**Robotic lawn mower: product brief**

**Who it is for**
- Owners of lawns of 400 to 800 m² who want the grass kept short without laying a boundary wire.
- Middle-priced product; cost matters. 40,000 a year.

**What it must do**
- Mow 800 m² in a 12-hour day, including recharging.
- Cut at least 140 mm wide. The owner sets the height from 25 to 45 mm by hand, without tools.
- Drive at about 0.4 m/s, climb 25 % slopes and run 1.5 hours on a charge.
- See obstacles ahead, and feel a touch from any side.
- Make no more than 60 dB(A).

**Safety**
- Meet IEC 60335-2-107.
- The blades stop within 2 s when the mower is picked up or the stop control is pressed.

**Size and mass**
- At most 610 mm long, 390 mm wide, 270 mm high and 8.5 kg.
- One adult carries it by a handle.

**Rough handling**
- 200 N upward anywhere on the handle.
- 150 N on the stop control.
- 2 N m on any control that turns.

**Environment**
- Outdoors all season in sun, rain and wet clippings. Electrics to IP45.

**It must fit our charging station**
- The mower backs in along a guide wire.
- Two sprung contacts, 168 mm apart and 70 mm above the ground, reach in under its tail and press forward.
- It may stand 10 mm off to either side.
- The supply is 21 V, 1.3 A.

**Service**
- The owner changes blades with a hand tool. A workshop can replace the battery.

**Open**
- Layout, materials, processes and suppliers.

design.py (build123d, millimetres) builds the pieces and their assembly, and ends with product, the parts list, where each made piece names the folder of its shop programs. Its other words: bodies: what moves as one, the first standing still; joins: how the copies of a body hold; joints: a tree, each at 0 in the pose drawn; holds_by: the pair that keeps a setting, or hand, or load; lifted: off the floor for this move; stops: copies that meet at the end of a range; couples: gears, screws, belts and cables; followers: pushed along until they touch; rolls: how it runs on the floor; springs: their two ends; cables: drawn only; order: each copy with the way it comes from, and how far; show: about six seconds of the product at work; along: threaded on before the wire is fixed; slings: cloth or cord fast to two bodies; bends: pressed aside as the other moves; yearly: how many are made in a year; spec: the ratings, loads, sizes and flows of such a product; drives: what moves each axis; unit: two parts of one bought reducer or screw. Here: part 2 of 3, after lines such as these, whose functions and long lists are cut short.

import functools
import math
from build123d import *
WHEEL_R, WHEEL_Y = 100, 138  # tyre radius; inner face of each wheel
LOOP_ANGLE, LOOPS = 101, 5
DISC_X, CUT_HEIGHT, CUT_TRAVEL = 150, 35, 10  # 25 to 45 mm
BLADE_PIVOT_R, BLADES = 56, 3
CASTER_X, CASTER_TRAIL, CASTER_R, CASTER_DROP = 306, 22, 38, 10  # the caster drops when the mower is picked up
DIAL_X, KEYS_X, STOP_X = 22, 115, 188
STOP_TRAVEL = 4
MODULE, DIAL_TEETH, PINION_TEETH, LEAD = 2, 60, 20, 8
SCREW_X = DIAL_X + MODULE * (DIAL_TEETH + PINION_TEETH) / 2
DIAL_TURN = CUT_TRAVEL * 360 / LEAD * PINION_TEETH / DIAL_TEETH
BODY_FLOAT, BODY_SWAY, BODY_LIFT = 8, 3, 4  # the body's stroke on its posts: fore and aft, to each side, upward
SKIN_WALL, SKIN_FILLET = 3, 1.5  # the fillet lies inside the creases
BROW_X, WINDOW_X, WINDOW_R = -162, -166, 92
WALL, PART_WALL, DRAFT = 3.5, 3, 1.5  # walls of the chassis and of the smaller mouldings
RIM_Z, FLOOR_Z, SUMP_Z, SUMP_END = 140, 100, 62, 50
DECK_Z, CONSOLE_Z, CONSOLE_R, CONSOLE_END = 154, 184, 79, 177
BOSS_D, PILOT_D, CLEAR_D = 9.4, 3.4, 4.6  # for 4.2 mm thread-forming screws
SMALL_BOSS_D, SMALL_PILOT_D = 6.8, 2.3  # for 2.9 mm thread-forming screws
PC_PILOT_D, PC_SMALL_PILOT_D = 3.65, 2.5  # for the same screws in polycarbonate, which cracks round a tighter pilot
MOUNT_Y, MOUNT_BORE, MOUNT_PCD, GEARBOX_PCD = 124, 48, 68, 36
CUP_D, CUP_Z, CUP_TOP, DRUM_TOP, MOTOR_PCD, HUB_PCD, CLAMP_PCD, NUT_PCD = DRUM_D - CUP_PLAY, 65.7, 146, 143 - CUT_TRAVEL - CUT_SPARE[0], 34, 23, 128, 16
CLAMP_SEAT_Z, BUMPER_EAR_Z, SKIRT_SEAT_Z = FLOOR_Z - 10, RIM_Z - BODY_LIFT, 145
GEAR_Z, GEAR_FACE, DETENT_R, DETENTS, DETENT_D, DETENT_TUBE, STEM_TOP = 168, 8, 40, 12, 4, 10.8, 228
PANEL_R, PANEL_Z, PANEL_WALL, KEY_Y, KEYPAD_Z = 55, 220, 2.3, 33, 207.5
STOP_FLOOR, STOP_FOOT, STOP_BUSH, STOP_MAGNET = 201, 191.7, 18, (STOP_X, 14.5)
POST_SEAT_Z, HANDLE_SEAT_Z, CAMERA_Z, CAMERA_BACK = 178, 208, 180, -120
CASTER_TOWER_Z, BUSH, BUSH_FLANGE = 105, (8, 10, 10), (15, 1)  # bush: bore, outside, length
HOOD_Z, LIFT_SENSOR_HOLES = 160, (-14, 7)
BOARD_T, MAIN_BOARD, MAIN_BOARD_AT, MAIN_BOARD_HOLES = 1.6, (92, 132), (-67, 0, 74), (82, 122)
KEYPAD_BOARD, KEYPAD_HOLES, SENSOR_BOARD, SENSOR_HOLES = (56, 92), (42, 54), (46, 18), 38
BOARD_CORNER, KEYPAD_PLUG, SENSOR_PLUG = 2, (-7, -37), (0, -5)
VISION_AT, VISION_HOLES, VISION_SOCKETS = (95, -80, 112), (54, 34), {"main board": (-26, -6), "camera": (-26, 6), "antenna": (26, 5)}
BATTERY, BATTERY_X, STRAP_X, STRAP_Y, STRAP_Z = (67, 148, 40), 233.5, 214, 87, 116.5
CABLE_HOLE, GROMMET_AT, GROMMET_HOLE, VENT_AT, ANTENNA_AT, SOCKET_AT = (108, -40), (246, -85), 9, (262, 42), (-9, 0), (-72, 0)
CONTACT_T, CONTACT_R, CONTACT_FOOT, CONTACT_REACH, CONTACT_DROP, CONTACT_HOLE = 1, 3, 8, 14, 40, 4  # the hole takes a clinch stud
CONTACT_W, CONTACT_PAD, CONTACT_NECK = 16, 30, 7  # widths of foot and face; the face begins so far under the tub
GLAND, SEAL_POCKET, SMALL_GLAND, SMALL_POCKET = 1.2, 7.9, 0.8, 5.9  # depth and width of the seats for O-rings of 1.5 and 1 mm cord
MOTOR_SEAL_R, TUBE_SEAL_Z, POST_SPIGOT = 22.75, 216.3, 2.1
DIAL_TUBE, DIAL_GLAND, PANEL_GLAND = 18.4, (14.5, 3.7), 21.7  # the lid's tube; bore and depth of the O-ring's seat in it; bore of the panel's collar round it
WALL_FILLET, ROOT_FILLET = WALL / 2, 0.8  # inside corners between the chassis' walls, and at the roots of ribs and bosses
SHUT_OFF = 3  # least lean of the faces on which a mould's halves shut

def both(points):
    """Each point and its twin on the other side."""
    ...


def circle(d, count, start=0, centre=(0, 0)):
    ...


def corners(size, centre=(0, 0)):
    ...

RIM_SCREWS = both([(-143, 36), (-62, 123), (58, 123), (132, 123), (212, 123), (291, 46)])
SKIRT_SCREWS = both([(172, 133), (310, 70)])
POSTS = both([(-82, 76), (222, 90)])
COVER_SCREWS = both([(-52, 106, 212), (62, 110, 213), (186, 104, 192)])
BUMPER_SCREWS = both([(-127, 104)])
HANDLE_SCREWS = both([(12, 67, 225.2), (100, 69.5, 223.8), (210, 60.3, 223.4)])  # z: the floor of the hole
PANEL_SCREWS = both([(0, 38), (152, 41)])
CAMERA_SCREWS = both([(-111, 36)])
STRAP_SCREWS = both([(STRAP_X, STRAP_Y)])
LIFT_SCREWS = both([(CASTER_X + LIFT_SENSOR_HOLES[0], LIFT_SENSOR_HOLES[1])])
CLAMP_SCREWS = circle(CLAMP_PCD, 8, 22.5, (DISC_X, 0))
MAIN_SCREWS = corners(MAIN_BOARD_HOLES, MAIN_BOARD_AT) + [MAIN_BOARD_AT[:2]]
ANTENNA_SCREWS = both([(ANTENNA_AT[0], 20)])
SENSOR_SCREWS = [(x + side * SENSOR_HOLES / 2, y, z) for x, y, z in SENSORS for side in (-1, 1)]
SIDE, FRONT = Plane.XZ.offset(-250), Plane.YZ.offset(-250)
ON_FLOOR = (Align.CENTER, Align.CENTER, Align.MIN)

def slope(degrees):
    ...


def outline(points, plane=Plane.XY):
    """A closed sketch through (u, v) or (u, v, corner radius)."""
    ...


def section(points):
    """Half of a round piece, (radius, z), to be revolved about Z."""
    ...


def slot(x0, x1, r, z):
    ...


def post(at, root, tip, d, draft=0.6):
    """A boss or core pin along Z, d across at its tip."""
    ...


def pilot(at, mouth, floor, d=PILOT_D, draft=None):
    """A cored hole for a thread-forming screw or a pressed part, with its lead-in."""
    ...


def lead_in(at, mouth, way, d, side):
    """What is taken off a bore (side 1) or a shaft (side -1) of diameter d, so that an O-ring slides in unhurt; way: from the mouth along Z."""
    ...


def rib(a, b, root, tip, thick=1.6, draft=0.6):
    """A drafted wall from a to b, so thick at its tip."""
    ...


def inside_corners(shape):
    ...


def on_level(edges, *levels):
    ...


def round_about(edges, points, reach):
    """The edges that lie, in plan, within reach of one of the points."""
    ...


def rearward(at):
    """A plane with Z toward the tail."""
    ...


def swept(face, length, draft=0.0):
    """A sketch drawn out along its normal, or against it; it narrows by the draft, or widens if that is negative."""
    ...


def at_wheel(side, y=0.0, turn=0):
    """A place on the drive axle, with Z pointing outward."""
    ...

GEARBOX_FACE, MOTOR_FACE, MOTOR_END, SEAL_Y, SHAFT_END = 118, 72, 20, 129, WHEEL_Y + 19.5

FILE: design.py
def make_wheel_motor_stator():
    with BuildPart() as part:
        revolve(section([(0, MOTOR_END), (16, MOTOR_END, 1), (16, MOTOR_FACE), (2.1, MOTOR_FACE), (2.1, MOTOR_FACE - 5), (8, MOTOR_FACE - 5), (8, MOTOR_END + 12), (2.1, MOTOR_END + 12), (2.1, MOTOR_END + 5), (0, MOTOR_END + 5)]), Axis.Z)
    return part.part


def make_wheel_motor_rotor():
    with BuildPart() as part:
        revolve(section([(0, MOTOR_END + 5.2), (2.05, MOTOR_END + 5.2), (2.05, MOTOR_END + 12.3), (7.5, MOTOR_END + 12.3), (7.5, MOTOR_FACE - 5.3), (2.05, MOTOR_FACE - 5.3),
                         (2.05, MOTOR_FACE + 1), (3.5, MOTOR_FACE + 1), (3.5, MOTOR_FACE + 8), (0, MOTOR_FACE + 8)]), Axis.Z)
    return part.part


def make_gearbox_ring():
    face = GEARBOX_FACE
    with BuildPart() as part:
        revolve(section([(13, MOTOR_FACE), (16, MOTOR_FACE), (16, face - 7), (22, face - 7), (22, face), (9, face), (9, face + 2), (6.05, face + 2), (6.05, face - 9), (13, face - 9)]), Axis.Z)
        with Locations(*[(*at, face) for at in circle(GEARBOX_PCD, 4)]):
            Hole(1.5, 6)  # M3, blind
    return part.part


def make_gearbox_output():  # planet carriers and shaft
    with BuildPart() as part:
        revolve(section([(0, MOTOR_FACE + 8.5), (4, MOTOR_FACE + 8.5), (4, MOTOR_FACE + 1), (12.5, MOTOR_FACE + 1), (12.5, GEARBOX_FACE - 9.1), (6, GEARBOX_FACE - 9.1), (6, WHEEL_Y + 1), (5.5, WHEEL_Y + 2), (0, WHEEL_Y + 2)]), Axis.Z)
        with BuildSketch(Plane.XY.offset(WHEEL_Y + 2)):
            RegularPolygon(5, 6, major_radius=False)
        extrude(amount=SHAFT_END - WHEEL_Y - 2)
        with Locations((0, 0, SHAFT_END)):
            Hole(3, 15)
    return part.part


def make_motor_mount():  # the gearbox's own bearings carry the wheel; the mount holds only its lip seal
    face, spigot = GEARBOX_FACE, MOUNT_BORE / 2 - 0.2
    with BuildPart() as part:
        revolve(section([(9.05, face), (spigot - 0.5, face), (spigot - 0.1, face + 0.6), (spigot, MOUNT_Y), (28.5, MOUNT_Y), (28.4, MOUNT_Y + PART_WALL), (21.4, MOUNT_Y + PART_WALL), (21.2, face + PART_WALL),
                         (14.7, face + PART_WALL), (14.5, face + 17), (12.5, face + 17), (12.035, face + 16.4), (11.98, SEAL_Y), (10.9, SEAL_Y), (10.8, face + PART_WALL), (9.05, face + PART_WALL)]), Axis.Z)
        with BuildSketch(Plane.XY.offset(MOUNT_Y)):
            with PolarLocations(MOUNT_PCD / 2 - 2.5, 4, 45):
                SlotCenterToCenter(5, 11)
        extrude(amount=PART_WALL, taper=2)
        add([post(at, MOUNT_Y - 1, MOUNT_Y + 4, CLEAR_D + 0.2, 0) for at in circle(MOUNT_PCD, 4, 45)] + [post(at, face - 1, face + PART_WALL, 3.4, 0) for at in circle(GEARBOX_PCD, 4)], mode=Mode.SUBTRACT)
        add([post(at, face - 1, face + SMALL_GLAND, SMALL_POCKET, 0) for at in circle(GEARBOX_PCD, 4)], mode=Mode.SUBTRACT)
    return part.part


MOUNT_GASKET = (MOUNT_BORE + 0.2, MOUNT_BORE + 7, 2)  # bore, outside, thickness


def ring(bore, outside, height):
    with BuildPart() as part:
        revolve(section([(bore / 2, 0), (outside / 2, 0), (outside / 2, height), (bore / 2, height)]), Axis.Z)
    return part.part


def make_mount_gasket():
    return ring(*MOUNT_GASKET)


def make_shaft_seal():
    with BuildPart() as part:
        revolve(section([(12.12, 0), (12.12, 5), (6, 5), (6, 1.5), (7.2, 1.5), (8, 3.6), (10.4, 3.6), (10.4, 0)]), Axis.Z)
    return part.part


# ---- wheel, tyre, cap and loops: z = 0 is the wheel's inner face
RIM_R, RIM_WIDTH, WEB_Z, WEB_T, TYRE_R, LUGS = 90.5, 25.5, SHAFT_END - WHEEL_Y, 3.2, 96, 24
HOOK_R, HOOK_W, CAP_WALL = 28, 7, 2.3
LOOP_SPAN, LOOP_W, LOOP_EYE, LOOP_EYE_W, LOOP_T, LOOP_PEGS = (19, 84), 27, (37, 79), 16, 2.2, (23.5, 81.4)
LOOP_SEAT = Plane((0, 0, 37), x_dir=(1, 0, -0.068), z_dir=(0.068, 0, 1))
RIM_FACE = [(RIM_R - 0.25, 0), (RIM_R, WEB_Z), (RIM_R - 0.1, RIM_WIDTH)]


def make_wheel():
    top = WEB_Z + WEB_T
    with BuildPart() as part:
        revolve(section([(3.3, WEB_Z), (3.3, top), (RIM_R - 2.8, top, 1), (RIM_R - 2.6, RIM_WIDTH), *RIM_FACE[::-1], (RIM_R - 2.5, 0), (RIM_R - 2.8, WEB_Z, 1),
                         (19.6, WEB_Z), (19.3, -5), (17.7, -5), (17.4, WEB_Z), (8.9, WEB_Z), (8.6, 3), (3.3, 3)]), Axis.Z)
        add([rib(a, b, WEB_Z + 1, 6, 1.5) for a, b in zip(circle(16, 2 * LOOPS, 18), circle(2 * RIM_R - 3.6, 2 * LOOPS, 18))])
        with BuildSketch(Plane.XY.offset(2)):
            RegularPolygon(5.05, 6, major_radius=False)
        extrude(amount=WEB_Z - 2, mode=Mode.SUBTRACT)
        add(Pos(0, 0, 3) * Solid.make_cone(6.2, 4.6, 1.6), mode=Mode.SUBTRACT)
        with PolarLocations(0, LOOPS):  # windows for the cap's hooks
            with Locations((HOOK_R - 0.6, 0, WEB_Z + WEB_T / 2)):
                Box(3.2, HOOK_W + 1, WEB_T + 1, mode=Mode.SUBTRACT)
    return part.part


def make_tyre():
    middle = RIM_WIDTH / 2
    with BuildPart() as part:
        revolve(section([*RIM_FACE, (TYRE_R - 0.3, RIM_WIDTH, 1.2), (TYRE_R, middle), (TYRE_R - 0.3, 0, 1.2)]), Axis.Z)
        for k in range(2 * LUGS):  # staggered lugs, each from the middle to one shoulder
            add(Rot(0, 0, 180 * k / LUGS) * rib((TYRE_R - 2, 0), (WHEEL_R - 0.2, 0), middle, middle + (-1) ** k * (middle - 1), 4.4, 1))
    return part.part


def hook_windows():
    """Where the mould reaches through the cap, under each loop, to form the catch of a hook; it shuts on the core along its tapered sides."""
    return [Rot(0, 0, 360 * k / LOOPS) * rib((HOOK_R + 0.95, 0), (HOOK_R + 2.3, 0), 39, WEB_Z - 0.1, HOOK_W + 0.5, SHUT_OFF + 0.5) for k in range(LOOPS)]


def loop_outline(span, width):
    with BuildSketch(LOOP_SEAT) as sketch:
        with Locations(((span[0] + span[1]) / 2, 0)):
            RectangleRounded(span[1] - span[0], width, width * 0.44)
    return sketch.sketch.face()


CAP_FACE = [(0, 36), (10, 36), (73, 30.9), (75.5, 31.5), (87, 29.6), (89.9, 28.6)]


def make_wheel_cap():
    x0, x1 = LOOP_SPAN
    with BuildPart() as part:
        revolve(section([*CAP_FACE, (90, RIM_WIDTH), (87.6, RIM_WIDTH), (87.5, 27.1), (75, 29), (72, 28.7), (10, 36 - CAP_WALL), (0, 36 - CAP_WALL)]), Axis.Z)
        with PolarLocations(0, LOOPS):
            add(swept(loop_outline((x0 - 0.8, x1 + 0.8), LOOP_W + 1.6), -2, -25))
            # snap hooks
            add(rib((HOOK_R - 0.4, 0), (HOOK_R + 0.7, 0), 33.5, WEB_Z - 3.4, HOOK_W - 0.4, SHUT_OFF + 0.5))
            add(swept(outline([(HOOK_R + 0.5, WEB_Z - 0.1), (HOOK_R + 1.7, WEB_Z - 0.1), (HOOK_R + 1.65, WEB_Z - 0.8), (HOOK_R + 0.5, WEB_Z - 3.2)], Plane.XZ.offset(-HOOK_W / 2 + 0.3)), HOOK_W - 0.6))
        add(hook_windows(), mode=Mode.SUBTRACT)
        add([post(at, 26.5, 40, 3.1, 0) for r in LOOP_PEGS for at in circle(2 * r, LOOPS)], mode=Mode.SUBTRACT)
    return part.part


def make_wheel_loop():
    with BuildPart() as part:
        add(swept(loop_outline(LOOP_SPAN, LOOP_W), LOOP_T, 22))
        add(Pos(0, 0, -0.2) * swept(loop_outline(LOOP_EYE, LOOP_EYE_W - 1), LOOP_T + 1, -22), mode=Mode.SUBTRACT)
        add([post((r, 0), 37.5 - 0.068 * r, 34.6 - 0.068 * r, 2.9) for r in LOOP_PEGS])
    return part.part


# ================================================================ cutting unit: about the disc's axis, at the middle height
BLADE_MOTOR_Z, BLADE_MOTOR_D, BLADE_MOTOR_L = CUP_Z + PART_WALL, 50, 48
SLEEVE, MOTOR_PLATE = (4.3, 7, 7), (19, 90, 2)  # bore, outside, height
GUARD_Z, GUARD_RIM_Z, GUARD_R, GUARD_WALL, DISC_TOP, HUB_TOP = BLADE_MOTOR_Z - SLEEVE[2], CUT_HEIGHT - 5, 87.5, 2.8, 48.5, 60
HUB_D, HUB_FLANGE, HUB_BOSS_D, HUB_PILOT, HUB_BORE, HUB_CHAMFER = 32, 7, 16, (14, 2), 8.04, 0.4
SHAFT_FLAT, SHAFT_TIP, SHAFT_THREAD = 3.5, DISC_TOP - HUB_PILOT[1] + 0.7, 12
HUB_WASHER = (4.3, 12, 1.6)
HUB_SCREW_Z = DISC_TOP - HUB_PILOT[1] - HUB_WASHER[2]
INSERT = (5.6, 8)  # the hole and length of a heat-set insert M4
BLADE, BLADE_HOLE, BLADE_BEVEL, BLADE_CORNER = (35, 18, 0.6), (6.4, 11), 20, 0.6  # hole: d, from the inner end
SHOULDER, BLADE_SCREW_HEAD, BLADE_SCREW_LENGTH = (6, 1.1), (10, 2.8), 7
DISC_RIM_Z = CUT_HEIGHT + SHOULDER[1] - 0.05
NUT_X, NUT_BORE = SCREW_X - DISC_X, 10.4
MOTOR_SCREWS = circle(MOTOR_PCD, 3, 60)


def make_motor_cup():
    r0, r1 = CUP_D / 2, CUP_D / 2 + (CUP_TOP - PART_WALL - CUP_Z) * slope(0.5)
    with BuildPart() as part:
        revolve(section([(9.1, CUP_Z), (r0, CUP_Z, 1.5), (r1, CUP_TOP - PART_WALL), (35.5, CUP_TOP - PART_WALL), (35.6, CUP_TOP), (r1 - 2.4, CUP_TOP), (r0 - 2.5, BLADE_MOTOR_Z, 1), (9.1, BLADE_MOTOR_Z)]), Axis.Z)
        add(rib((r0 - 0.3, 0), (34.9, 0), CUP_TOP - 1, FLOOR_Z - CUT_TRAVEL, 3, 0.5))  # key
        add(swept(outline([(NUT_X - 12, -13, 8), (-30, -13), (-30, 13), (NUT_X - 12, 13, 8)], Plane.XY.offset(CUP_TOP)), -PART_WALL, 2))
        add([post((NUT_X, y), CUP_TOP - 1, CUP_TOP - 9, SMALL_BOSS_D - 0.8) for y in (-NUT_PCD / 2, NUT_PCD / 2)])
        add([post((NUT_X, 0), z, CUP_TOP - PART_WALL, NUT_BORE, 0.5) for z in (CUP_TOP + 1, CUP_TOP - 10)] + [post(at, CUP_Z - 1, BLADE_MOTOR_Z + 0.5, SLEEVE[1] + 0.2, 0) for at in MOTOR_SCREWS], mode=Mode.SUBTRACT)
        add(Pos(0, 0, BLADE_MOTOR_Z - GLAND) * ring(2 * MOTOR_SEAL_R - 1.7, 2 * MOTOR_SEAL_R + 2.3, 2), mode=Mode.SUBTRACT)
        add([pilot((NUT_X, y), CUP_TOP, CUP_TOP - 7.2, SMALL_PILOT_D) for y in (-NUT_PCD / 2, NUT_PCD / 2)], mode=Mode.SUBTRACT)
    return part.part


def make_blade_motor_stator():
    z, top, r = BLADE_MOTOR_Z, BLADE_MOTOR_Z + BLADE_MOTOR_L, BLADE_MOTOR_D / 2
    with BuildPart() as part:
        revolve(section([(5.05, z - 2.5), (9, z - 2.5), (9, z), (r, z, 1), (r, top, 2), (0, top), (0, top - 3), (4.05, top - 3), (4.05, top - 11), (12.5, top - 11), (12.5, z + 10), (5.05, z + 10)]), Axis.Z)
        add([post(at, z, z + 8, 4, 0) for at in MOTOR_SCREWS], mode=Mode.SUBTRACT)
    return part.part


def make_blade_motor_rotor():
    """The shaft ends in a shoulder, a flatted stub for the hub and an M4 hole."""
    z, top, tip = BLADE_MOTOR_Z, BLADE_MOTOR_Z + BLADE_MOTOR_L, SHAFT_TIP
    with BuildPart() as part:
        revolve(section([(2, tip), (3.5, tip), (4, tip + 0.8), (4, HUB_TOP), (5, HUB_TOP), (5, z + 10.2), (12, z + 10.2), (12, top - 11.2), (4, top - 11.2), (4, top - 3.2), (0, top - 3.2),
                         (0, tip + SHAFT_THREAD), (2, tip + SHAFT_THREAD)]), Axis.Z)
        with Locations((SHAFT_FLAT + 1, 0, tip)):
            Box(2, 8, HUB_TOP - tip, align=ON_FLOOR, mode=Mode.SUBTRACT)
    return part.part


def make_motor_plate():
    """Takes the motor's heat, through three sleeves, into the draught of the disc."""
    bore, outside, thickness = MOTOR_PLATE
    with BuildPart() as part:
        with BuildSketch():
            Circle(outside / 2)
            Circle(bore / 2, mode=Mode.SUBTRACT)
            with Locations(*MOTOR_SCREWS):
                Circle(SLEEVE[0] / 2, mode=Mode.SUBTRACT)
        extrude(amount=thickness)
    return part.part


BELLOWS_WALL, CLAMP_LAND, CLAMP_R = 1.5, FLOOR_Z - 1.6, 69.6
BELLOWS_MIDDLE = [(24.3, CUP_Z - 0.6), (34.85, CUP_Z - 0.6, 2.3), (38.95, 93.25, 1.9), (43.1, 93.25, 1.9), (43.9, 78.75, 1.95), (48.5, 78.75, 1.95), (49.6, FLOOR_Z - 0.8, 1.3), (56.5, FLOOR_Z - 0.8)]


def make_bellows():
    """A rolling fold between the motor cup and the floor of the tub."""
    z0, z1, t = CUP_Z - 1.35, FLOOR_Z - 1.8, BELLOWS_WALL
    with BuildPart() as part:
        revolve(section([(24.3, z0), (35.5, z0, 3), (39.6, 92.5, 1.2), (42.4, 92.5, 1.2), (43.2, 78, 2.7), (49.2, 78, 2.7), (50.3, z1, 0.6), (56.5, z1), (56.5, z1 + 2),
                         (48.9, z1 + 2, 2), (47.8, 78 + t, 1.2), (44.6, 78 + t, 1.2), (43.8, 92.5 + t, 2.6), (38.3, 92.5 + t, 2.6), (34.2, z0 + t, 1.6), (24.3, z0 + t)]), Axis.Z)
    return part.part


def make_bellows_clamp():
    """A deep Z section, which stays straight between its eight screws."""
    land, seat = CLAMP_LAND, CLAMP_SEAT_Z
    with BuildPart() as part:
        revolve(section([(51.2, land - 3), (55.6, land - 3, 0.8), (55.8, seat - 3, 1.5), (CLAMP_R - 0.1, seat - 3, 0.8), (CLAMP_R, seat), (58.9, seat), (58.7, FLOOR_Z - 0.3), (57.3, FLOOR_Z - 0.3), (57.2, land), (51.2, land)]), Axis.Z)
        add([post((x - DISC_X, y), seat - 4, seat + 1, CLEAR_D, 0.5) for x, y in CLAMP_SCREWS], mode=Mode.SUBTRACT)
    return part.part


def guard_mouth():
    """Lets the grass stand up before the blades, between the wheels and behind the sump; a comb of bars, left in the guard's wall, keeps fingers out."""
    bars = [Rot(0, 0, 6.5 * k) * rib((-GUARD_R - 7, 0), (-GUARD_R + 6, 0), 45, GUARD_RIM_Z - 3, 2.5, 1) for k in range(-7, 8)]
    return swept(outline([(-70, GUARD_RIM_Z - 1), (70, GUARD_RIM_Z - 1), (56, 42, 6), (-56, 42, 6)], FRONT), 210).cut(*bars)


def make_blade_guard():
    """Its wall reaches 5 mm below the blades at the sides and the tail."""
    z, rim, t = GUARD_Z, GUARD_RIM_Z, GUARD_WALL
    with BuildPart() as part:
        revolve(section([(9.5, z), (52, z, 20), (84, z - 8, 6), (GUARD_R, rim), (GUARD_R + t, rim), (86.5, z - 5.8, 8.6), (52.3, z + t, 22), (24, z + t), (23.9, CUP_Z), (9.5, CUP_Z)]), Axis.Z)
        add([guard_mouth()] + [post(at, z - 1, CUP_Z + 1, SLEEVE[1] + 0.2, 0.5) for at in MOTOR_SCREWS], mode=Mode.SUBTRACT)
    return part.part


HUB_FLAT = SHAFT_FLAT + (HUB_BORE - 8) / 2


def make_disc_hub():
    z, (pilot_d, pilot_h) = DISC_TOP, HUB_PILOT
    with BuildPart() as part:
        revolve(section([(0, z - pilot_h), (pilot_d / 2, z - pilot_h), (pilot_d / 2, z), (HUB_D / 2, z), (HUB_D / 2, z + HUB_FLANGE), (HUB_BOSS_D / 2, z + HUB_FLANGE), (HUB_BOSS_D / 2, HUB_TOP),
                         (HUB_BORE / 2 + HUB_CHAMFER, HUB_TOP), (0, HUB_TOP - HUB_BORE / 2 - HUB_CHAMFER)]), Axis.Z)
        broken = [(pilot_d, z - pilot_h), (HUB_D, z), (HUB_D, z + HUB_FLANGE), (HUB_BOSS_D, HUB_TOP)]
        chamfer([part.edges().filter_by(GeomType.CIRCLE).sort_by_distance((0, d / 2, at))[0] for d, at in broken], HUB_CHAMFER)
        with BuildSketch(Plane.XY.offset(z - pilot_h)):  # the D of the motor's shaft
            Circle(HUB_BORE / 2)
            with Locations((HUB_FLAT + 1, 0)):
                Rectangle(2, HUB_BORE, mode=Mode.SUBTRACT)
        extrude(amount=HUB_TOP - z + pilot_h, mode=Mode.SUBTRACT)
        with Locations(*[(*at, z + HUB_FLANGE) for at in circle(HUB_PCD, 3, 60)]):
            Hole(2, HUB_FLANGE)  # M4
    return part.part


def make_blade_insert():
    """Set from above, so that the blade's screw draws its head onto the disc."""
    r, length = INSERT[0] / 2 + 0.04, INSERT[1]
    with BuildPart() as part:
        revolve(section([(2, 0), (r - 0.2, 0), (r, 0.5), (r, length), (4, length), (4, length + 0.8), (2, length + 0.8)]), Axis.Z)
    return part.part


def make_blade_disc():
    z, t = DISC_RIM_Z, 2.6
    with BuildPart() as part:
        revolve(section([(HUB_PILOT[0] / 2 + 0.08, DISC_TOP - t), (24, DISC_TOP - t, 6), (45, z, 9), (70, z), (69.8, z + 5), (67.8, z + 5), (67.6, z + t), (45.6, z + t, 6.4), (24.6, DISC_TOP, 8.6),
                         (HUB_PILOT[0] / 2 + 0.5, DISC_TOP), (HUB_PILOT[0] / 2 + 0.08, DISC_TOP - 0.4)]), Axis.Z)
        add([post(at, z + 1, z + INSERT[1], 11.6, 1) for at in circle(2 * BLADE_PIVOT_R, BLADES)])
        add([rib(a, b, z + 1, z + 4.6, 1.6) for a, b in zip(circle(84, 2 * BLADES, 30), circle(136, 2 * BLADES, 30))])
        add([post(at, z - 1, z + 11, INSERT[0], 0) for at in circle(2 * BLADE_PIVOT_R, BLADES)] + [post(at, DISC_TOP - 4, DISC_TOP + 1, 4.4, 0) for at in circle(HUB_PCD, 3, 60)], mode=Mode.SUBTRACT)
    return part.part


def make_blade():
    (length, width, t), (d, back) = BLADE, BLADE_HOLE
    run = t / slope(BLADE_BEVEL)
    with BuildPart() as part:
        with BuildSketch():
            with Locations((length / 2 - back, 0)):
                RectangleRounded(length, width, BLADE_CORNER)
            Circle(d / 2, mode=Mode.SUBTRACT)
        extrude(amount=t)
        extrude(outline([(-width / 2, 0), (width / 2, 0), (width / 2 - run, t), (run - width / 2, t)], Plane.YZ), amount=length, both=True, mode=Mode.INTERSECT)
    return part.part


BLADE_SCREW = [(0, -BLADE_SCREW_HEAD[1]), (BLADE_SCREW_HEAD[0] / 2 - 1, -BLADE_SCREW_HEAD[1]), (BLADE_SCREW_HEAD[0] / 2, 1 - BLADE_SCREW_HEAD[1]), (BLADE_SCREW_HEAD[0] / 2, 0), (SHOULDER[0] / 2, 0), (SHOULDER[0] / 2, SHOULDER[1])]
BLADE_SCREW_SOCKET, BLADE_SCREW_NECK = (3, 1.9), (3.55, 0.7)  # across flats and depth; diameter and length under the shoulder


def make_blade_screw():
    """M4 shoulder screw; z = 0 is the face that the blade lies on."""
    tip, neck_r, run_out = SHOULDER[1] + BLADE_SCREW_LENGTH, BLADE_SCREW_NECK[0] / 2, SHOULDER[1] + BLADE_SCREW_NECK[1]
    with BuildPart() as part:
        revolve(section([*BLADE_SCREW, (neck_r, SHOULDER[1]), (neck_r, run_out), (2, run_out), (2, tip), (0, tip)]), Axis.Z)
        with BuildSketch(Plane.XY.offset(-BLADE_SCREW_HEAD[1])):
            RegularPolygon(BLADE_SCREW_SOCKET[0] / 2, 6, major_radius=False)
        extrude(amount=BLADE_SCREW_SOCKET[1], mode=Mode.SUBTRACT)
    return part.part


# ---- height gear
def gear_outline(teeth, z, turn, thinner=0.0):
    """Involute teeth, 20 degrees, with 0.3 of backlash in the pair; thinner ones are also shorter."""
    pitch = MODULE * teeth / 2
    base, root, tip = pitch * math.cos(math.radians(20)), pitch - 1.25 * MODULE, pitch + MODULE - thinner
    involute = lambda r: math.tan(a := math.acos(min(1, base / r))) - a
    half = lambda r: (math.pi * MODULE / 2 - 0.15 - thinner) / (2 * pitch) + involute(pitch) - involute(r)
    start, edges = max(base, root), []
    for k in range(teeth):
        at = lambda r, way, step=0: Vector(r, 0, z).rotate(Axis.Z, turn + 360 * (k + step) / teeth + way * math.degrees(half(r)))
        for way in (-1, 1):
            edges.append(Edge.make_three_point_arc(at(start, way), at((start + tip) / 2, way), at(tip, way)))
            if start > root:
                edges.append(Edge.make_line(at(root, way), at(start, way)))
        edges += [Edge.make_line(at(tip, -1), at(tip, 1)), Edge.make_line(at(root, 1), at(root, -1, 1))]
    face = Face(Wire(edges))
    return face if face.normal_at().Z > 0 else -face


def flatted(d, across, z):
    with BuildSketch(Plane.XY.offset(z)) as sketch:
        Circle(d / 2)
        Rectangle(d + 1, across, mode=Mode.INTERSECT)
    return sketch.sketch.face()


DIAL_SEAT = PANEL_Z - 0.8


def make_dial_gear():
    z, top, rim = GEAR_Z, GEAR_Z + GEAR_FACE, MODULE * (DIAL_TEETH / 2 - 1.25) - 2.4
    with BuildPart() as part:
        extrude(gear_outline(DIAL_TEETH, z, 180 / DIAL_TEETH), amount=GEAR_FACE)
        add(post((0, 0), top + 1, z + PART_WALL, 2 * rim, 2), mode=Mode.SUBTRACT)
        revolve(section([(0, z + 1), (8.9, z + 1), (8.7, top + 1.8), (5.95, top + 1.8), (5.58, DIAL_SEAT - 1.1), (5.2, DIAL_SEAT), (0, DIAL_SEAT)]), Axis.Z)
        beside = math.degrees(math.asin((DETENT_TUBE / 2 + 1.25) / DETENT_R))
        add([Rot(0, 0, way * (DIAL_TURN + beside)) * rib((8, 0), (rim + 1, 0), z + 1, top - 0.3, 2.4) for way in (-1, 1)])  # end stops, which meet the detent's tube
        add(swept(flatted(9.6, 7.6, DIAL_SEAT), STEM_TOP - DIAL_SEAT, 0.5))
        revolve(section([(0, z), (6.2, z), (6, top - 1), (3.3, top - 1), (2.8, STEM_TOP - 15), (0, STEM_TOP - 15)]), Axis.Z, mode=Mode.SUBTRACT)
        add([pilot((0, 0), STEM_TOP, STEM_TOP - 12.5)] + [post(at, z - 1, z + PART_WALL + 1, DETENT_D, 0) for at in circle(2 * DETENT_R, DETENTS)], mode=Mode.SUBTRACT)
    return part.part


def make_pinion():
    """Its teeth are pointed at the top, and find the dial's gear as the lid comes down: the dial then stands at its low stop, and the nest holds the cutter down on the drum, against its bellows."""
    z, top = GEAR_Z, GEAR_Z + GEAR_FACE
    with BuildPart() as part:
        extrude(gear_outline(PINION_TEETH, z, 0), amount=GEAR_FACE)
        add(Solid.make_loft([gear_outline(PINION_TEETH, top + rise, 0, rise).outer_wire() for rise in (0, 2)], ruled=True))
        add(post((0, 0), top + 3, z + PART_WALL, 30, 2), mode=Mode.SUBTRACT)
        add(post((0, 0), z + 1, top + 2, 10.6, 1))
        add(swept(flatted(6.72, 5.24, z), GEAR_FACE + 2, 0.5), mode=Mode.SUBTRACT)
    return part.part


def make_height_screw():
    foot, top = FLOOR_Z + WALL + 9, GEAR_Z + GEAR_FACE + 2
    with BuildPart() as part:
        revolve(section([(0, foot - 7), (2.1, foot - 7), (2.5, foot - 6.6), (2.5, foot), (4, foot), (4, GEAR_Z), (2.5, GEAR_Z), (2.5, top + 6.6), (2.1, top + 7), (0, top + 7)]), Axis.Z)
        extrude(flatted(6.5, 5.04, GEAR_Z), amount=top - GEAR_Z)
    return part.part


def make_height_nut():
    with BuildPart() as part:
        revolve(section([(4.05, -11.5), (5.1, -11.5), (5.1, 0), (11, 0), (11, 3.5), (4.05, 3.5)]), Axis.Z)
        with Locations(*[(*at, 3.5) for at in circle(NUT_PCD, 4)]):
            Hole(1.7, 3.5)
    return part.part


DETENT_BALL_Z = GEAR_Z + PART_WALL + math.sqrt(3 ** 2 - (DETENT_D / 2) ** 2)
DETENT_SPRING = dict(wire=0.6, outer=5.7, active_coils=11, free_length=24, fitted_length=round(CONSOLE_Z + 9.5 - DETENT_BALL_Z - 2, 2))
STOP_SPRING = dict(wire=1.0, outer=17, active_coils=4, free_length=24, fitted_length=14)


def coil(spring):
    return ring(spring["outer"] - 2 * spring["wire"], spring["outer"], spring["fitted_length"])


def make_detent_spring():
    return coil(DETENT_SPRING)


# ================================================================ control panel
DIAL_TOP, CAP_HOOK_R, CAP_HOOK_W = 235.5, 28.5, 9


def dial_keys(root, tip, width):
    return [rib(a, b, root, tip, width) for a, b in zip(circle(53, 3), circle(60, 3))]


def make_dial():
    with BuildPart() as part:
        revolve(section([(2.3, STEM_TOP), (2.3, STEM_TOP + 2.3), (29.16, STEM_TOP + 2.3), (29.22, DIAL_TOP), (31.5, DIAL_TOP), (32.2, 225.6, 4), (53.3, 222.8, 1), (53.5, PANEL_Z + 0.5), (51, PANEL_Z + 0.5),
                         (30.2, 223.4, 3), (29.7, STEM_TOP), (7.3, STEM_TOP), (7.2, DIAL_SEAT), (2.3, DIAL_SEAT)]), Axis.Z)
        add(swept(flatted(9.7, 7.66, DIAL_SEAT), STEM_TOP - DIAL_SEAT, 0.5), mode=Mode.SUBTRACT)
        add(dial_keys(STEM_TOP + 1, DIAL_TOP - 1.4, 2.4))
        with Locations(*[(0, side * (CAP_HOOK_R - 1.1), STEM_TOP + 1.15) for side in (-1, 1)]):  # windows for the cap's hooks
            Box(CAP_HOOK_W + 1, 2.3, 2.4, mode=Mode.SUBTRACT)
        steps = round(2 * DIAL_TURN * DETENTS / 360)
        add([Rot(0, 0, 360 / DETENTS * (k - steps / 2)) * rib((47.5, 0), (51, 0), 226, 222.7, 1, 3) for k in range(steps + 1)], mode=Mode.SUBTRACT)  # ticks
    return part.part


def make_dial_cap():
    with BuildPart() as part:
        with BuildSketch(Plane.XZ):
            with BuildLine():
                TangentArc((2, 241.5), (33.9, 237.6), tangent=(1, 0))
                Polyline((33.9, 237.6), (34, DIAL_TOP), (29.1, DIAL_TOP), (29.05, 232.4), (28.7, 231.8), (27.6, 231.8), (27.4, 236.6))
                TangentArc((2, 239.2), (27.4, 236.6), tangent=(1, 0))
                Polyline((2, 239.2), (0, 239.2), (0, 241.5), (2, 241.5))
            make_face()
            fillet(vertices().sort_by_distance((33.9, 237.6, 0))[0], 1.4)
        revolve(axis=Axis.Z)
        # key slots, and two hooks that catch under the dial's deck
        add(dial_keys(STEM_TOP + 1, DIAL_TOP - 1, 2.6), mode=Mode.SUBTRACT)
        r, catch = CAP_HOOK_R, STEM_TOP - 0.15
        with PolarLocations(0, 2, 90):
            add(rib((r - 3, 0), (r + 3, 0), STEM_TOP, DIAL_TOP, CAP_HOOK_W + 3, 1), mode=Mode.SUBTRACT)
            add(rib((r - 1.3, 0), (r - 0.1, 0), DIAL_TOP + 2, catch - 3, CAP_HOOK_W, 0.5))
            add(swept(outline([(r - 0.5, catch), (r + 0.65, catch), (r + 0.6, catch - 0.7), (r - 0.5, catch - 2.8)], Plane.XZ.offset(0.5 - CAP_HOOK_W / 2)), CAP_HOOK_W - 1))
    return part.part


PANEL_FOOT, STOP_WELL_R, STOP_RIM_Z, BULKHEAD_X = CONSOLE_Z + 1.4, 24.2, 213, 161.2
PANEL_FILLET = 1.1  # between the walls of the panel, and of the stop button


@functools.cache
def panel_hull(wall):
    """The panel's outside, or with a wall its room: level under the dial and keys, falling toward the stop button's pedestal."""
    z = PANEL_Z - wall
    with BuildPart() as part:
        add(swept(slot(DIAL_X, CONSOLE_END, PANEL_R + 0.6 - wall, PANEL_FOOT), z - PANEL_FOOT, 1))
        extrude(outline([(100, z), (156 - wall / 6, z, 90 - wall), (240, z - 29), (240, z + 10), (100, z + 10)], SIDE), amount=500, mode=Mode.SUBTRACT)
        fillet([e for e in part.edges() if e.bounding_box().min.Z > PANEL_FOOT + 1 and (e.center() - Vector(min(max(e.center().X, DIAL_X), CONSOLE_END), 0, e.center().Z)).length > 30], 3.5 - wall)
        add(Pos(STOP_X, 0, 194 - wall) * Solid.make_cone(37 - 0.6 * wall, STOP_WELL_R + 2.6 - 0.6 * wall, STOP_RIM_Z - 194))
    return part.part


def stop_well():
    return post((STOP_X, 0), PANEL_Z, STOP_FLOOR, 2 * STOP_WELL_R, 1)


KEYPAD_SCREWS = corners(KEYPAD_HOLES, (KEYS_X, 0))
KEY_PAD_R, SIDE_KEY_R, KEY_MAT_Z, KEY_MAT_H, KEY_MAT_SQUEEZE = 19, 8.5, KEYPAD_Z + BOARD_T, 3, 0.45
LAMPS, LAMP_D = both([(-25.6, 5)]), 2.5
KEY_SWITCHES = circle(23, 4) + [(0, -KEY_Y), (0, KEY_Y)]


def key_outline(grow, z):
    """The round key pad with a wing for each side key."""
    with BuildSketch(Plane.XY.offset(z)) as sketch:
        Circle(KEY_PAD_R + 3.5 + grow)
        SlotCenterToCenter(2 * KEY_Y - 4, 2 * (SIDE_KEY_R + 4 + grow), rotation=90)
    return sketch.sketch.face()

def make_panel():
    inner = PANEL_Z - PANEL_WALL
    with BuildPart() as part:
        add(panel_hull(0))
        fillet(inside_corners(part.part), PANEL_FILLET)
        add(panel_hull(PANEL_WALL), mode=Mode.SUBTRACT)
        # stop button's well, with a seat for the bush that guides its stem
        add(post((STOP_X, 0), PANEL_Z, STOP_FLOOR - PANEL_WALL, 2 * STOP_WELL_R + 4.4) & panel_hull(PANEL_WALL / 2))
        add(rib((BULKHEAD_X, -60), (BULKHEAD_X, 60), PANEL_Z, PANEL_FOOT, 1.8) & panel_hull(PANEL_WALL / 2))  # keeps the well's water from the keys
        fillet(inside_corners(part.part), ROOT_FILLET)
        add(stop_well(), mode=Mode.SUBTRACT)
        fillet(on_level(inside_corners(part.part), STOP_FLOOR), PANEL_FILLET)
        add([post((STOP_X, 0), STOP_FLOOR - 1, z, 14) for z in (STOP_FOOT, STOP_FOOT + 1 + STOP_BUSH)])
        fillet(on_level(inside_corners(part.part), STOP_FLOOR - PANEL_WALL).filter_by(GeomType.CIRCLE), ROOT_FILLET)
        add([pilot((STOP_X, 0), STOP_FOOT + 1 + STOP_BUSH, STOP_FOOT + 1, BUSH[1] - 0.02, 0.2), post((STOP_X, 0), STOP_FLOOR, STOP_FOOT - 1, 8.6, 0), post(STOP_MAGNET, STOP_FLOOR + 1, STOP_FLOOR - 4, 12, 0)], mode=Mode.SUBTRACT)
        # collar for the O-ring on the dial's tube, and the line that the dial is read by
        add(post((DIAL_X, 0), inner + 1, TUBE_SEAL_Z - 2, 25.3))
        fillet(on_level(inside_corners(part.part), inner), ROOT_FILLET)
        add([post((DIAL_X, 0), TUBE_SEAL_Z - 3, inner, PANEL_GLAND, 0.25), lead_in((DIAL_X, 0), TUBE_SEAL_Z - 2, 1, PANEL_GLAND, 1), rib((DIAL_X + 55, 0), (DIAL_X + 60, 0), PANEL_Z + 1, PANEL_Z - 0.4, 1, 3)], mode=Mode.SUBTRACT)
        # beads round the keys
        with Locations((KEYS_X, 0)):
            add(swept(key_outline(0, PANEL_Z - 0.5), 1.1, 20))
            add(swept(key_outline(-1.8, PANEL_Z), 1, -20), mode=Mode.SUBTRACT)
            add(post((0, 0), PANEL_Z - 0.5, PANEL_Z + 1.3, 2 * KEY_PAD_R + 5.6, 20))
            add(swept(key_outline(0.6, inner + 0.5), KEY_MAT_Z + KEY_MAT_H - KEY_MAT_SQUEEZE - inner - 0.5, 1).cut(swept(key_outline(-1, KEY_MAT_Z), inner - KEY_MAT_Z + 1, 1)))  # presses the key mat
            fillet(on_level(inside_corners(part.part), inner), ROOT_FILLET)
            for at, way in [*zip(circle(2 * KEY_PAD_R + 9.2, 4, 45), circle(2, 4, 45)), *zip(both([(0, KEY_Y + SIDE_KEY_R + 3.1)]), both([(0, 1)]))]:  # these locate it
                at, way = Vector(at), Vector(way)
                add([rib(tuple(at - way), tuple(at + way * 2), inner + 0.5, KEY_MAT_Z + KEY_MAT_H + 0.2, 2.2), rib(tuple(at), tuple(at + way * 1.8), KEY_MAT_Z + KEY_MAT_H + 0.6, KEY_MAT_Z + 0.6, 1.8)])
            add([post((0, y), inner - 1, PANEL_Z + 2, 2 * r + 0.3, 1) for y, r in ((0, KEY_PAD_R), (-KEY_Y, SIDE_KEY_R), (KEY_Y, SIDE_KEY_R))], mode=Mode.SUBTRACT)
        add([post((DIAL_X, 0), inner - 1, PANEL_Z + 1, DIAL_TUBE + 0.4, 0)] + [post((KEYS_X + x, y), inner - 1, PANEL_Z + 1, LAMP_D + 0.06, 0) for x, y in LAMPS], mode=Mode.SUBTRACT)
        # bosses
        add([post(at, inner - 0.3 + 1, CONSOLE_Z, BOSS_D - 1) for at in PANEL_SCREWS] + [post(at, inner + 1, KEY_MAT_Z, SMALL_BOSS_D - 0.6) for at in KEYPAD_SCREWS])
        fillet(round_about(inside_corners(part.part), PANEL_SCREWS + KEYPAD_SCREWS, 6), ROOT_FILLET)
        add([pilot(at, CONSOLE_Z, inner - 1, PC_PILOT_D) for at in PANEL_SCREWS] + [pilot(at, KEY_MAT_Z, inner, PC_SMALL_PILOT_D) for at in KEYPAD_SCREWS], mode=Mode.SUBTRACT)
    return part.part


PANEL_GASKET = (PANEL_R - 3.4, PANEL_R + 2.4, 2)  # inner and outer radius, thickness


def gasket_edge(r):
    """Round under the dial, square under the bulkhead; the stop button's bay drains behind it."""
    rear = BULKHEAD_X + r - sum(PANEL_GASKET[:2]) / 2
    return [(DIAL_X - r, -r, r - 0.01), (rear, -r), (rear, r), (DIAL_X - r, r, r - 0.01)]


def make_panel_gasket():
    inner, outer, thickness = PANEL_GASKET
    with BuildPart() as part:
        extrude(outline(gasket_edge(outer)), amount=thickness)
        extrude(outline(gasket_edge(inner)), amount=thickness, mode=Mode.SUBTRACT)
    return part.part


def make_light_pipe():
    with BuildPart() as part:
        revolve(section([(0, -9.5), (LAMP_D / 2, -9.5), (LAMP_D / 2, 0), (1.6, 0), (1.3, 0.4), (0, 0.4)]), Axis.Z)
    return part.part


def make_key_mat():
    z = KEY_MAT_Z
    with BuildPart() as part:
        add(swept(key_outline(1, z), KEY_MAT_H, 2))
        add(swept(key_outline(-1.6, z), 2.4, 2), mode=Mode.SUBTRACT)
        add([post((0, y), z + KEY_MAT_H - 0.3, PANEL_Z + top, 2 * r - 0.3, 1) for y, r, top in ((0, KEY_PAD_R, 1.5), (-KEY_Y, SIDE_KEY_R, 0.6), (KEY_Y, SIDE_KEY_R, 0.6))])
        add([rib(a, b, PANEL_Z + 2, PANEL_Z + 0.7, 1.2, 10) for a, b in zip(circle(8, 4, 45), circle(2 * KEY_PAD_R + 2, 4, 45))], mode=Mode.SUBTRACT)
        add([post(at, z + 2.6, z + 2.1, 4, 5) for at in KEY_SWITCHES])  # 0.25 over the switches once the rim is squeezed
    return part.part


STOP_TOP = Plane((0, 0, 219.5), x_dir=(1, 0, -0.09), z_dir=(0.09, 0, 1))
STOP_HEEL = 0.6


def make_stop_button():
    r, foot, magnet = STOP_WELL_R - 0.5, STOP_FLOOR + STOP_TRAVEL, (0, STOP_MAGNET[1])
    with BuildPart() as part:
        add(post((0, 0), foot, 225, 2 * r - 0.75, 1))
        split(bisect_by=STOP_TOP, keep=Keep.BOTTOM)
        fillet(part.faces().sort_by(Axis.Z)[-1].edges(), 2)
        chamfer(part.faces().sort_by(Axis.Z)[0].edges(), STOP_HEEL)  # clears the fillet in the well
        add(post((0, 0), foot - 1, 225, 2 * r - 5.35, 1).split(STOP_TOP.offset(-2.4), Keep.BOTTOM), mode=Mode.SUBTRACT)
        fillet(inside_corners(part.part), PANEL_FILLET)
        # spring seat, stem and magnet post
        seat = STOP_FLOOR + STOP_SPRING["fitted_length"]
        add(post((0, 0), 218, STOP_FOOT, 7.5, 0.5))
        fillet(inside_corners(part.part), ROOT_FILLET)
        add([rib(a, b, 218, seat, 1.5) for a, b in zip(circle(7, 4, 45), circle(19, 4, 45))])
        add([post(magnet, 218, CONSOLE_Z + STOP_TRAVEL + 1, 11, 0.5), rib((0, 19), (0, r - 1.6), 218, foot + 2, 2.4)])
        add([pilot((0, 0), STOP_FOOT, 216, SMALL_PILOT_D), post(magnet, CONSOLE_Z + STOP_TRAVEL, CONSOLE_Z + STOP_TRAVEL + 5, 8.08, 0.55), post(magnet, CONSOLE_Z + STOP_TRAVEL + 2, 216.5, 6.2)], mode=Mode.SUBTRACT)
    return part.part


def make_stop_spring():
    return coil(STOP_SPRING)


# ================================================================ camera
CAMERA_WALL, CAMERA_MIDDLE, CAMERA_STAND, LENS_SCREWS = 2.2, CAMERA_Z + 12, 12, (-14, 14)
CAMERA_FILLET = 1.3

SOCKET, SOCKET_TOP, PLUG_ARM = (8.3, 4.3, 4.3), 7, (19, 13)  # a four-pole board socket; the M8 socket's height; reach and height of its plug's arm


def camera_tube(inside):
    """The camera housing's outline, or so much inside it, drawn forward from the back wall."""
    face = outline([(-68, CAMERA_Z, 6), (68, CAMERA_Z, 6), (42, CAMERA_Z + 24, 14), (-42, CAMERA_Z + 24, 14)], Plane.YZ.offset(CAMERA_BACK))
    face = Face(face.outer_wire().offset_2d(-inside)) if inside else face
    return swept(face if face.normal_at().X < 0 else -face, 60, -0.55)


def window_curve(behind):
    return Solid.make_cylinder(WINDOW_R - behind, 60, Plane((WINDOW_X + WINDOW_R, 0, CAMERA_Z - 20)))


def make_camera_housing():
    with BuildPart() as part:
        add(camera_tube(0) & window_curve(0))
        add(Pos(-CAMERA_WALL, 0, 0) * camera_tube(CAMERA_WALL + 0.6), mode=Mode.SUBTRACT)
        fillet(inside_corners(part.part), CAMERA_FILLET)
        add(camera_tube(1.2) - window_curve(2.6), mode=Mode.SUBTRACT)  # rebate for the window and its bond line
        # ears, lens bosses and the grommet's seat
        back = rearward((CAMERA_BACK, 0, CAMERA_MIDDLE))
        for x, y in CAMERA_SCREWS:
            at, reach = CAMERA_Z + 1.5 - CAMERA_MIDDLE, x + 6 - CAMERA_BACK
            add(back * rib((y - 8, at), (y + 8, at), -1, reach, 2.84, 0.5))
            add(post((x, y), CAMERA_Z - 1, CAMERA_Z + 4, CLEAR_D, 0), mode=Mode.SUBTRACT)
        add([back * post((y, 0), -1, -CAMERA_STAND, SMALL_BOSS_D - 0.6) for y in LENS_SCREWS] + [back * post((0, 0), -1, -WALL, 13)])
        fillet(round_about(inside_corners(part.part), [(CAMERA_BACK, y) for y in LENS_SCREWS], 6), ROOT_FILLET)
        add([back * pilot((y, 0), -CAMERA_STAND, -1.4, SMALL_PILOT_D) for y in LENS_SCREWS] + [back * post((0, 0), -WALL - 1, 1, GROMMET_HOLE, 0)], mode=Mode.SUBTRACT)
    return part.part


def make_camera_window():
    with BuildPart() as part:
        add(camera_tube(1.6) & window_curve(0.6))
        add(window_curve(2.6), mode=Mode.SUBTRACT)
    return part.part


def make_camera():  # board camera with an M12 x 0.5 lens mount; Z is the line of sight
    with BuildPart() as part:
        Box(36, 16, BOARD_T, align=ON_FLOOR)
        Box(15, 15, 10, align=ON_FLOOR)
        Cylinder(6, 22, align=ON_FLOOR)
        with Locations((0, 0, 22)):
            Cylinder(7, 8, align=ON_FLOOR)
        with Locations((0, 0, -SOCKET[2])):
            Box(*SOCKET, align=ON_FLOOR)
        with Locations(*[(x, 0, BOARD_T) for x in LENS_SCREWS]):
            Hole(1.6)
    return part.part


def make_camera_socket():  # M8 circular connector, IEC 61076-2-104, through the deck of the lid
    with BuildPart() as part:
        revolve(section([(0, -12), (5, -12), (5, GLAND), (7, GLAND), (7, 0), (8, 0), (8, 4), (5.5, 4), (5.5, SOCKET_TOP), (4, SOCKET_TOP), (4, 0), (0, 0)]), Axis.Z)
    return part.part


def make_camera_plug():  # z = 0 bears on the socket
    with BuildPart() as part:
        revolve(section([(0, -6), (4, -6), (4, 0), (5, 0), (5, 8), (4.5, 8), (4.5, PLUG_ARM[1] + 5, 2), (0, PLUG_ARM[1] + 5)]), Axis.Z)
        with BuildSketch(Plane.YZ):
            with Locations((0, PLUG_ARM[1])):
                Circle(3.8)
        extrude(amount=-PLUG_ARM[0])
    return part.part


# ================================================================ caster: about the swivel axis
ROD_D, ROD_BEND, ROD_TOP, ROD_KNEE, ROD_SIDE, ROD_END, CASTER_HUB = 8, 10, RIM_Z + BUSH_FLANGE[1] + CASTER_DROP, 86, 28, -28, 15
ROD_THREAD, ROD_TAP = 13, 10  # M8 on the axle, M4 in the top
BUSH_SIZED = 8.2  # both bushes are drilled in line after pressing, so that the stem drops by its own weight
POT_MAGNET = (16, 4.5, 8)  # diameter, height, stud
COLLAR_SCREW = Location((8, 0, 3.5), (0, 90, 0))


def make_caster_rod():
    with BuildPart() as part:
        with BuildLine() as path:
            FilletPolyline((0, 0, ROD_TOP), (0, 0, ROD_KNEE), (0, ROD_SIDE, ROD_KNEE), (CASTER_TRAIL, ROD_SIDE, CASTER_R), (CASTER_TRAIL, ROD_END, CASTER_R), radius=ROD_BEND)
        with BuildSketch(Plane.XY.offset(ROD_TOP)):
            Circle(ROD_D / 2)
        sweep(path=path.line)
        with Locations((0, 0, ROD_TOP)):
            Hole(2, ROD_TAP)
    return part.part


def make_caster_bush():
    """z = 0 is the face of the flange that seats on the tower; the bore is sized last."""
    (_, outside, length), (flange, thick), r = BUSH, BUSH_FLANGE, BUSH_SIZED / 2
    with BuildPart() as part:
        revolve(section([(r, thick), (flange / 2, thick), (flange / 2, 0), (outside / 2, 0), (outside / 2, thick - length), (r, thick - length)]), Axis.Z)
    return part.part


def make_lift_magnet():
    """Screwed into the caster's stem; it also keeps the caster from falling out."""
    d, height, stud = POT_MAGNET
    with BuildPart() as part:
        revolve(section([(0, -stud), (2, -stud), (2, 0), (d / 2, 0), (d / 2, height), (0, height)]), Axis.Z)
    return part.part


def make_lift_sensor():
    """The origin lies under its Hall element."""
    x, y = LIFT_SENSOR_HOLES
    with BuildPart() as part:
        Box(12, 23, 6, align=ON_FLOOR)
        with Locations((x / 2 - 2, 0)):
            Box(4 - x, 23, 3, align=ON_FLOOR)
        with Locations((x, -y, 3), (x, y, 3)):
            Hole(1.6)
    return part.part


def make_caster_wheel():
    r, h = CASTER_R, CASTER_HUB
    half = [(ROD_D / 2 + 0.26, h), (7, h), (7.25, 1.4, 1), (r - 3.1, 1.4, 1), (r - 3.4, h - 1.5), (r - 1, h - 1.5, 1.2)]
    with BuildPart() as part:
        revolve(section([(ROD_D / 2 + 0.12, 0), *half, (r, 0), *((p[0], -p[1], *p[2:]) for p in half[::-1])]), Axis.Z)
        add([rib(a, b, 0, way * (h - 4), 1.5) for way in (-1, 1) for a, b in zip(circle(13, 6, 30), circle(2 * r - 5.4, 6, 30))])
    return part.part


def make_shaft_collar():
    with BuildPart() as part:
        revolve(section([(4, 0), (8, 0), (8, 7), (6, 7), (6, 8), (4, 8)]), Axis.Z)
        with Locations(COLLAR_SCREW):
            Hole(2, 5)
    return part.part


# ================================================================ body posts, battery, contacts and electronics
POST_H = POST_SEAT_Z - DECK_Z


def make_body_post():
    """The body rests on the collar, and rises freely on the neck when it is lifted."""
    h, neck = POST_H, POST_H + SKIN_WALL + BODY_LIFT + 1
    with BuildPart() as part:
        revolve(section([(3.35, 0), (8, 0), (7.6, h - 4), (11, h - 2.2), (11, h), (7.8, h), (7.8, neck), (8.8, neck), (8.8, neck + 0.8), (7, neck + 4.5), (5.6, neck + 4.5), (5.2, 2.5), (3.35, 2.5)]), Axis.Z)
    return part.part


def make_battery():
    with BuildPart() as part:
        Box(*BATTERY, align=ON_FLOOR)
        fillet(part.edges().filter_by(Axis.Y), 6)
    return part.part


STRAP_T, STRAP_W, STRAP_R, STRAP_FOOT, STRAP_HOLE, PAD = 1, 20, 1.5, 8, 5, (18, 120, 3)
STRAP_LEG, STRAP_RISE = BATTERY[1] / 2 + 2, FLOOR_Z + WALL + BATTERY[2] + 2.1 - STRAP_Z  # inside of the legs; underside of the top over the feet


def make_battery_strap():
    t, r, leg, rise, end = STRAP_T, STRAP_R, STRAP_LEG, STRAP_RISE, STRAP_Y + STRAP_FOOT
    half = [(leg, rise, r), (leg, 0, r + t), (end, 0), (end, t), (leg + t, t, r), (leg + t, rise + t, r + t)]
    with BuildPart() as part:
        extrude(outline(half + [(-p[0], *p[1:]) for p in half[::-1]], Plane.YZ), amount=STRAP_W / 2, both=True)
        with Locations((0, STRAP_Y, t), (0, -STRAP_Y, t)):
            Hole(STRAP_HOLE / 2)
    return part.part


def make_battery_pad():
    with BuildPart() as part:
        Box(*PAD, align=ON_FLOOR)
    return part.part


def make_charging_contact():
    """z = 0 lies against the floor of the tub; the leg hangs down and faces the station, and its wings lie against two buttresses."""
    t, r, x = CONTACT_T, CONTACT_R, CONTACT_REACH
    with BuildPart() as part:
        extrude(outline([(-CONTACT_FOOT, 0), (x, 0, r + t), (x, -CONTACT_DROP), (x - t, -CONTACT_DROP), (x - t, -t, r), (-CONTACT_FOOT, -t)], Plane.XZ), amount=CONTACT_W / 2, both=True)
        with Locations((x - t / 2, 0, -CONTACT_DROP)):
            Box(t, CONTACT_PAD, CONTACT_DROP - CONTACT_NECK, align=ON_FLOOR)
        Hole(CONTACT_HOLE / 2)
    return part.part


def make_ring_terminal():
    with BuildPart() as part:
        Cylinder(4.2, 0.8, align=ON_FLOOR)
        with Locations((-7, 0, 0)):
            Box(10, 3.6, 0.8, align=ON_FLOOR)
        with Locations((-10, 0, 1.8)):
            Cylinder(1.8, 6, rotation=(0, 90, 0))
        Hole(4.3 / 2)
    return part.part


def board(size, holes):
    with BuildPart() as part:
        with BuildSketch():
            RectangleRounded(*size, BOARD_CORNER)
            with Locations(*holes):
                Circle(1.6, mode=Mode.SUBTRACT)
        extrude(amount=BOARD_T)
    return part.part


def make_main_board():
    return board(MAIN_BOARD, corners(MAIN_BOARD_HOLES) + [(0, 0)])


def make_keypad_board():
    return board(KEYPAD_BOARD, corners(KEYPAD_HOLES))


def make_sensor_board():
    return board(SENSOR_BOARD, [(-SENSOR_HOLES / 2, 0), (SENSOR_HOLES / 2, 0)])


def make_vision_computer():
    with BuildPart() as part:
        add(board((62, 42), corners(VISION_HOLES)))
        with Locations((0, 0, BOARD_T)):
            Box(40, 36, 5, align=ON_FLOOR)
            with GridLocations(0, 5.7, 1, 7):
                Box(40, 1.6, 15, align=ON_FLOOR)
        with Locations(*[(*at, BOARD_T) for at in VISION_SOCKETS.values()]):
            Box(*SOCKET, rotation=(0, 0, 90), align=ON_FLOOR)
    return part.part


def make_antenna():
    with BuildPart() as part:
        add(board((28, 48), [(0, y) for _, y in ANTENNA_SCREWS]))
        Box(25, 25, 8, align=ON_FLOOR)
    return part.part


def make_grommet():
    with BuildPart() as part:
        revolve(section([(2, -WALL - 2.5), (4.3, -WALL - 2.5), (5.6, -WALL - 0.6), (5.6, -WALL), (4.9, -WALL), (4.9, 0), (6.5, 0), (6.5, 2), (2, 3)]), Axis.Z)
    return part.part


def make_vent_plug():
    with BuildPart() as part:
        revolve(section([(0, -WALL - 3), (4.6, -WALL - 3), (5.35, -WALL - 0.5), (5.35, -WALL), (5, -WALL), (5, GLAND), (7.5, GLAND), (7.5, 4, 1.5), (0, 4)]), Axis.Z)
    return part.part


# ================================================================ standard parts
@functools.cache
def screw(d, length, head_d, head_h, key, kind):
    """kind: "tapping" (pointed, pan head), "button" or "cap"."""
    point = [(0, -length), (0.1 * d, -length), (d / 2, 0.8 * d - length)] if kind == "tapping" else [(0, -length), (0.39 * d, -length), (d / 2, 0.12 * d - length)]
    head = {"tapping": [(head_d / 2, 0.55 * head_h), (0.33 * head_d, head_h)], "button": [(head_d / 2, 0.2 * head_h), (0.4 * head_d, 0.55 * head_h), (0.22 * head_d, head_h)], "cap": [(head_d / 2, 0.9 * head_h), (0.45 * head_d, head_h)]}[kind]
    with BuildPart() as part:
        revolve(section([*point, (d / 2, 0), (head_d / 2, 0), *head, (0, head_h)]), Axis.Z)
        with BuildSketch(Plane.XY.offset(head_h)):
            RegularPolygon(key / 2, 6, major_radius=False)
        extrude(amount=-0.55 * head_h, mode=Mode.SUBTRACT)
    return part.part


def nut(d, across, height, total=None):
    """total: over the insert of a lock nut."""
    with BuildPart() as part:
        with BuildSketch():
            RegularPolygon(across / 2, 6, major_radius=False)
        extrude(amount=height)
        Cylinder(0.44 * across, total or height, align=ON_FLOOR)
        Hole(d / 2)
    return part.part


def o_ring(bore, cord):
    return Torus((bore + cord) / 2, cord / 2)


def disc(d, height):
    with BuildPart() as part:
        extrude(Face(Wire.make_circle(d / 2)), amount=height)
    return part.part


# ================================================================ assembly
DOWN = (180, 0, 0)
SIDES = (-1, 1)  # left, right


def at_hub(side, z=0.0, turn=0):
    return at_wheel(side, WHEEL_Y + z, LOOP_ANGLE + turn)


def upright(points, z=None):
    return [Pos(p[0], p[1], p[2] if z is None else z) for p in points]


def hanging(points, z=None):
    return [Location((p[0], p[1], p[2] if z is None else z), DOWN) for p in points]


AT_DISC, AT_CASTER = Pos(DISC_X, 0), Pos(CASTER_X, 0)
AT_CAMERA = Plane((CAMERA_BACK - CAMERA_STAND, 0, CAMERA_MIDDLE), x_dir=(0, 1, 0), z_dir=(-1, 0, 0)).location
BLADE_PIVOTS = circle(2 * BLADE_PIVOT_R, BLADES, 0, (DISC_X, 0))
AXLE_X, BATTERY_Z = CASTER_X + CASTER_TRAIL, FLOOR_Z + WALL

# screw places, by the step that drives them
LONG_SCREWS = {
    "rim": upright(RIM_SCREWS, RIM_Z + WALL),
    "mounts": [at_wheel(side, MOUNT_Y + PART_WALL) * Pos(*at) for side in SIDES for at in circle(MOUNT_PCD, 4, 45)],
    "bellows": hanging(CLAMP_SCREWS, CLAMP_SEAT_Z - 3),
    "strap": upright(STRAP_SCREWS, STRAP_Z + STRAP_T),
    "skirt": hanging(SKIRT_SCREWS, SKIRT_SEAT_Z - SKIN_WALL),
    "handle": hanging(HANDLE_SCREWS, HANDLE_SEAT_Z - WALL),
    "panel": hanging(PANEL_SCREWS, CONSOLE_Z - WALL),
    "dial": upright([(DIAL_X, 0)], STEM_TOP + 2.3),
    "camera": upright(CAMERA_SCREWS, CAMERA_Z + 3),
    "posts": upright(POSTS, DECK_Z + POST_SPIGOT + 1),
    "cover": hanging([(x, y, z - SKIN_WALL) for x, y, z in COVER_SCREWS]),
    "bumper": hanging(BUMPER_SCREWS, BUMPER_EAR_Z - 3.2),
}
SHORT_SCREWS = {
    "main board": upright(MAIN_SCREWS, MAIN_BOARD_AT[2] + BOARD_T),
    "vision": upright(corners(VISION_HOLES, VISION_AT), VISION_AT[2] + BOARD_T),
    "nut": upright([(SCREW_X, -NUT_PCD / 2), (SCREW_X, NUT_PCD / 2)], CUP_TOP + 3.5),
    "keypad": hanging(KEYPAD_SCREWS, KEYPAD_Z),
    "sensors": hanging([(x, y, z - BOARD_T) for x, y, z in SENSOR_SCREWS]),
    "antenna": upright(ANTENNA_SCREWS, CONSOLE_Z + 9 + BOARD_T),
    "lens": [AT_CAMERA * Pos(x, 0, BOARD_T) for x in LENS_SCREWS],
    "stop": hanging([(STOP_X, 0)], STOP_FOOT - 1),
    "lift": upright(LIFT_SCREWS, HOOD_Z + 3),
}

if __name__ == "__main__":
    stator, rotor, gear_ring, gear_output = make_wheel_motor_stator(), make_wheel_motor_rotor(), make_gearbox_ring(), make_gearbox_output()
    mount, gasket, seal, wheel, tyre, cap, loop = make_motor_mount(), make_mount_gasket(), make_shaft_seal(), make_wheel(), make_tyre(), make_wheel_cap(), make_wheel_loop()
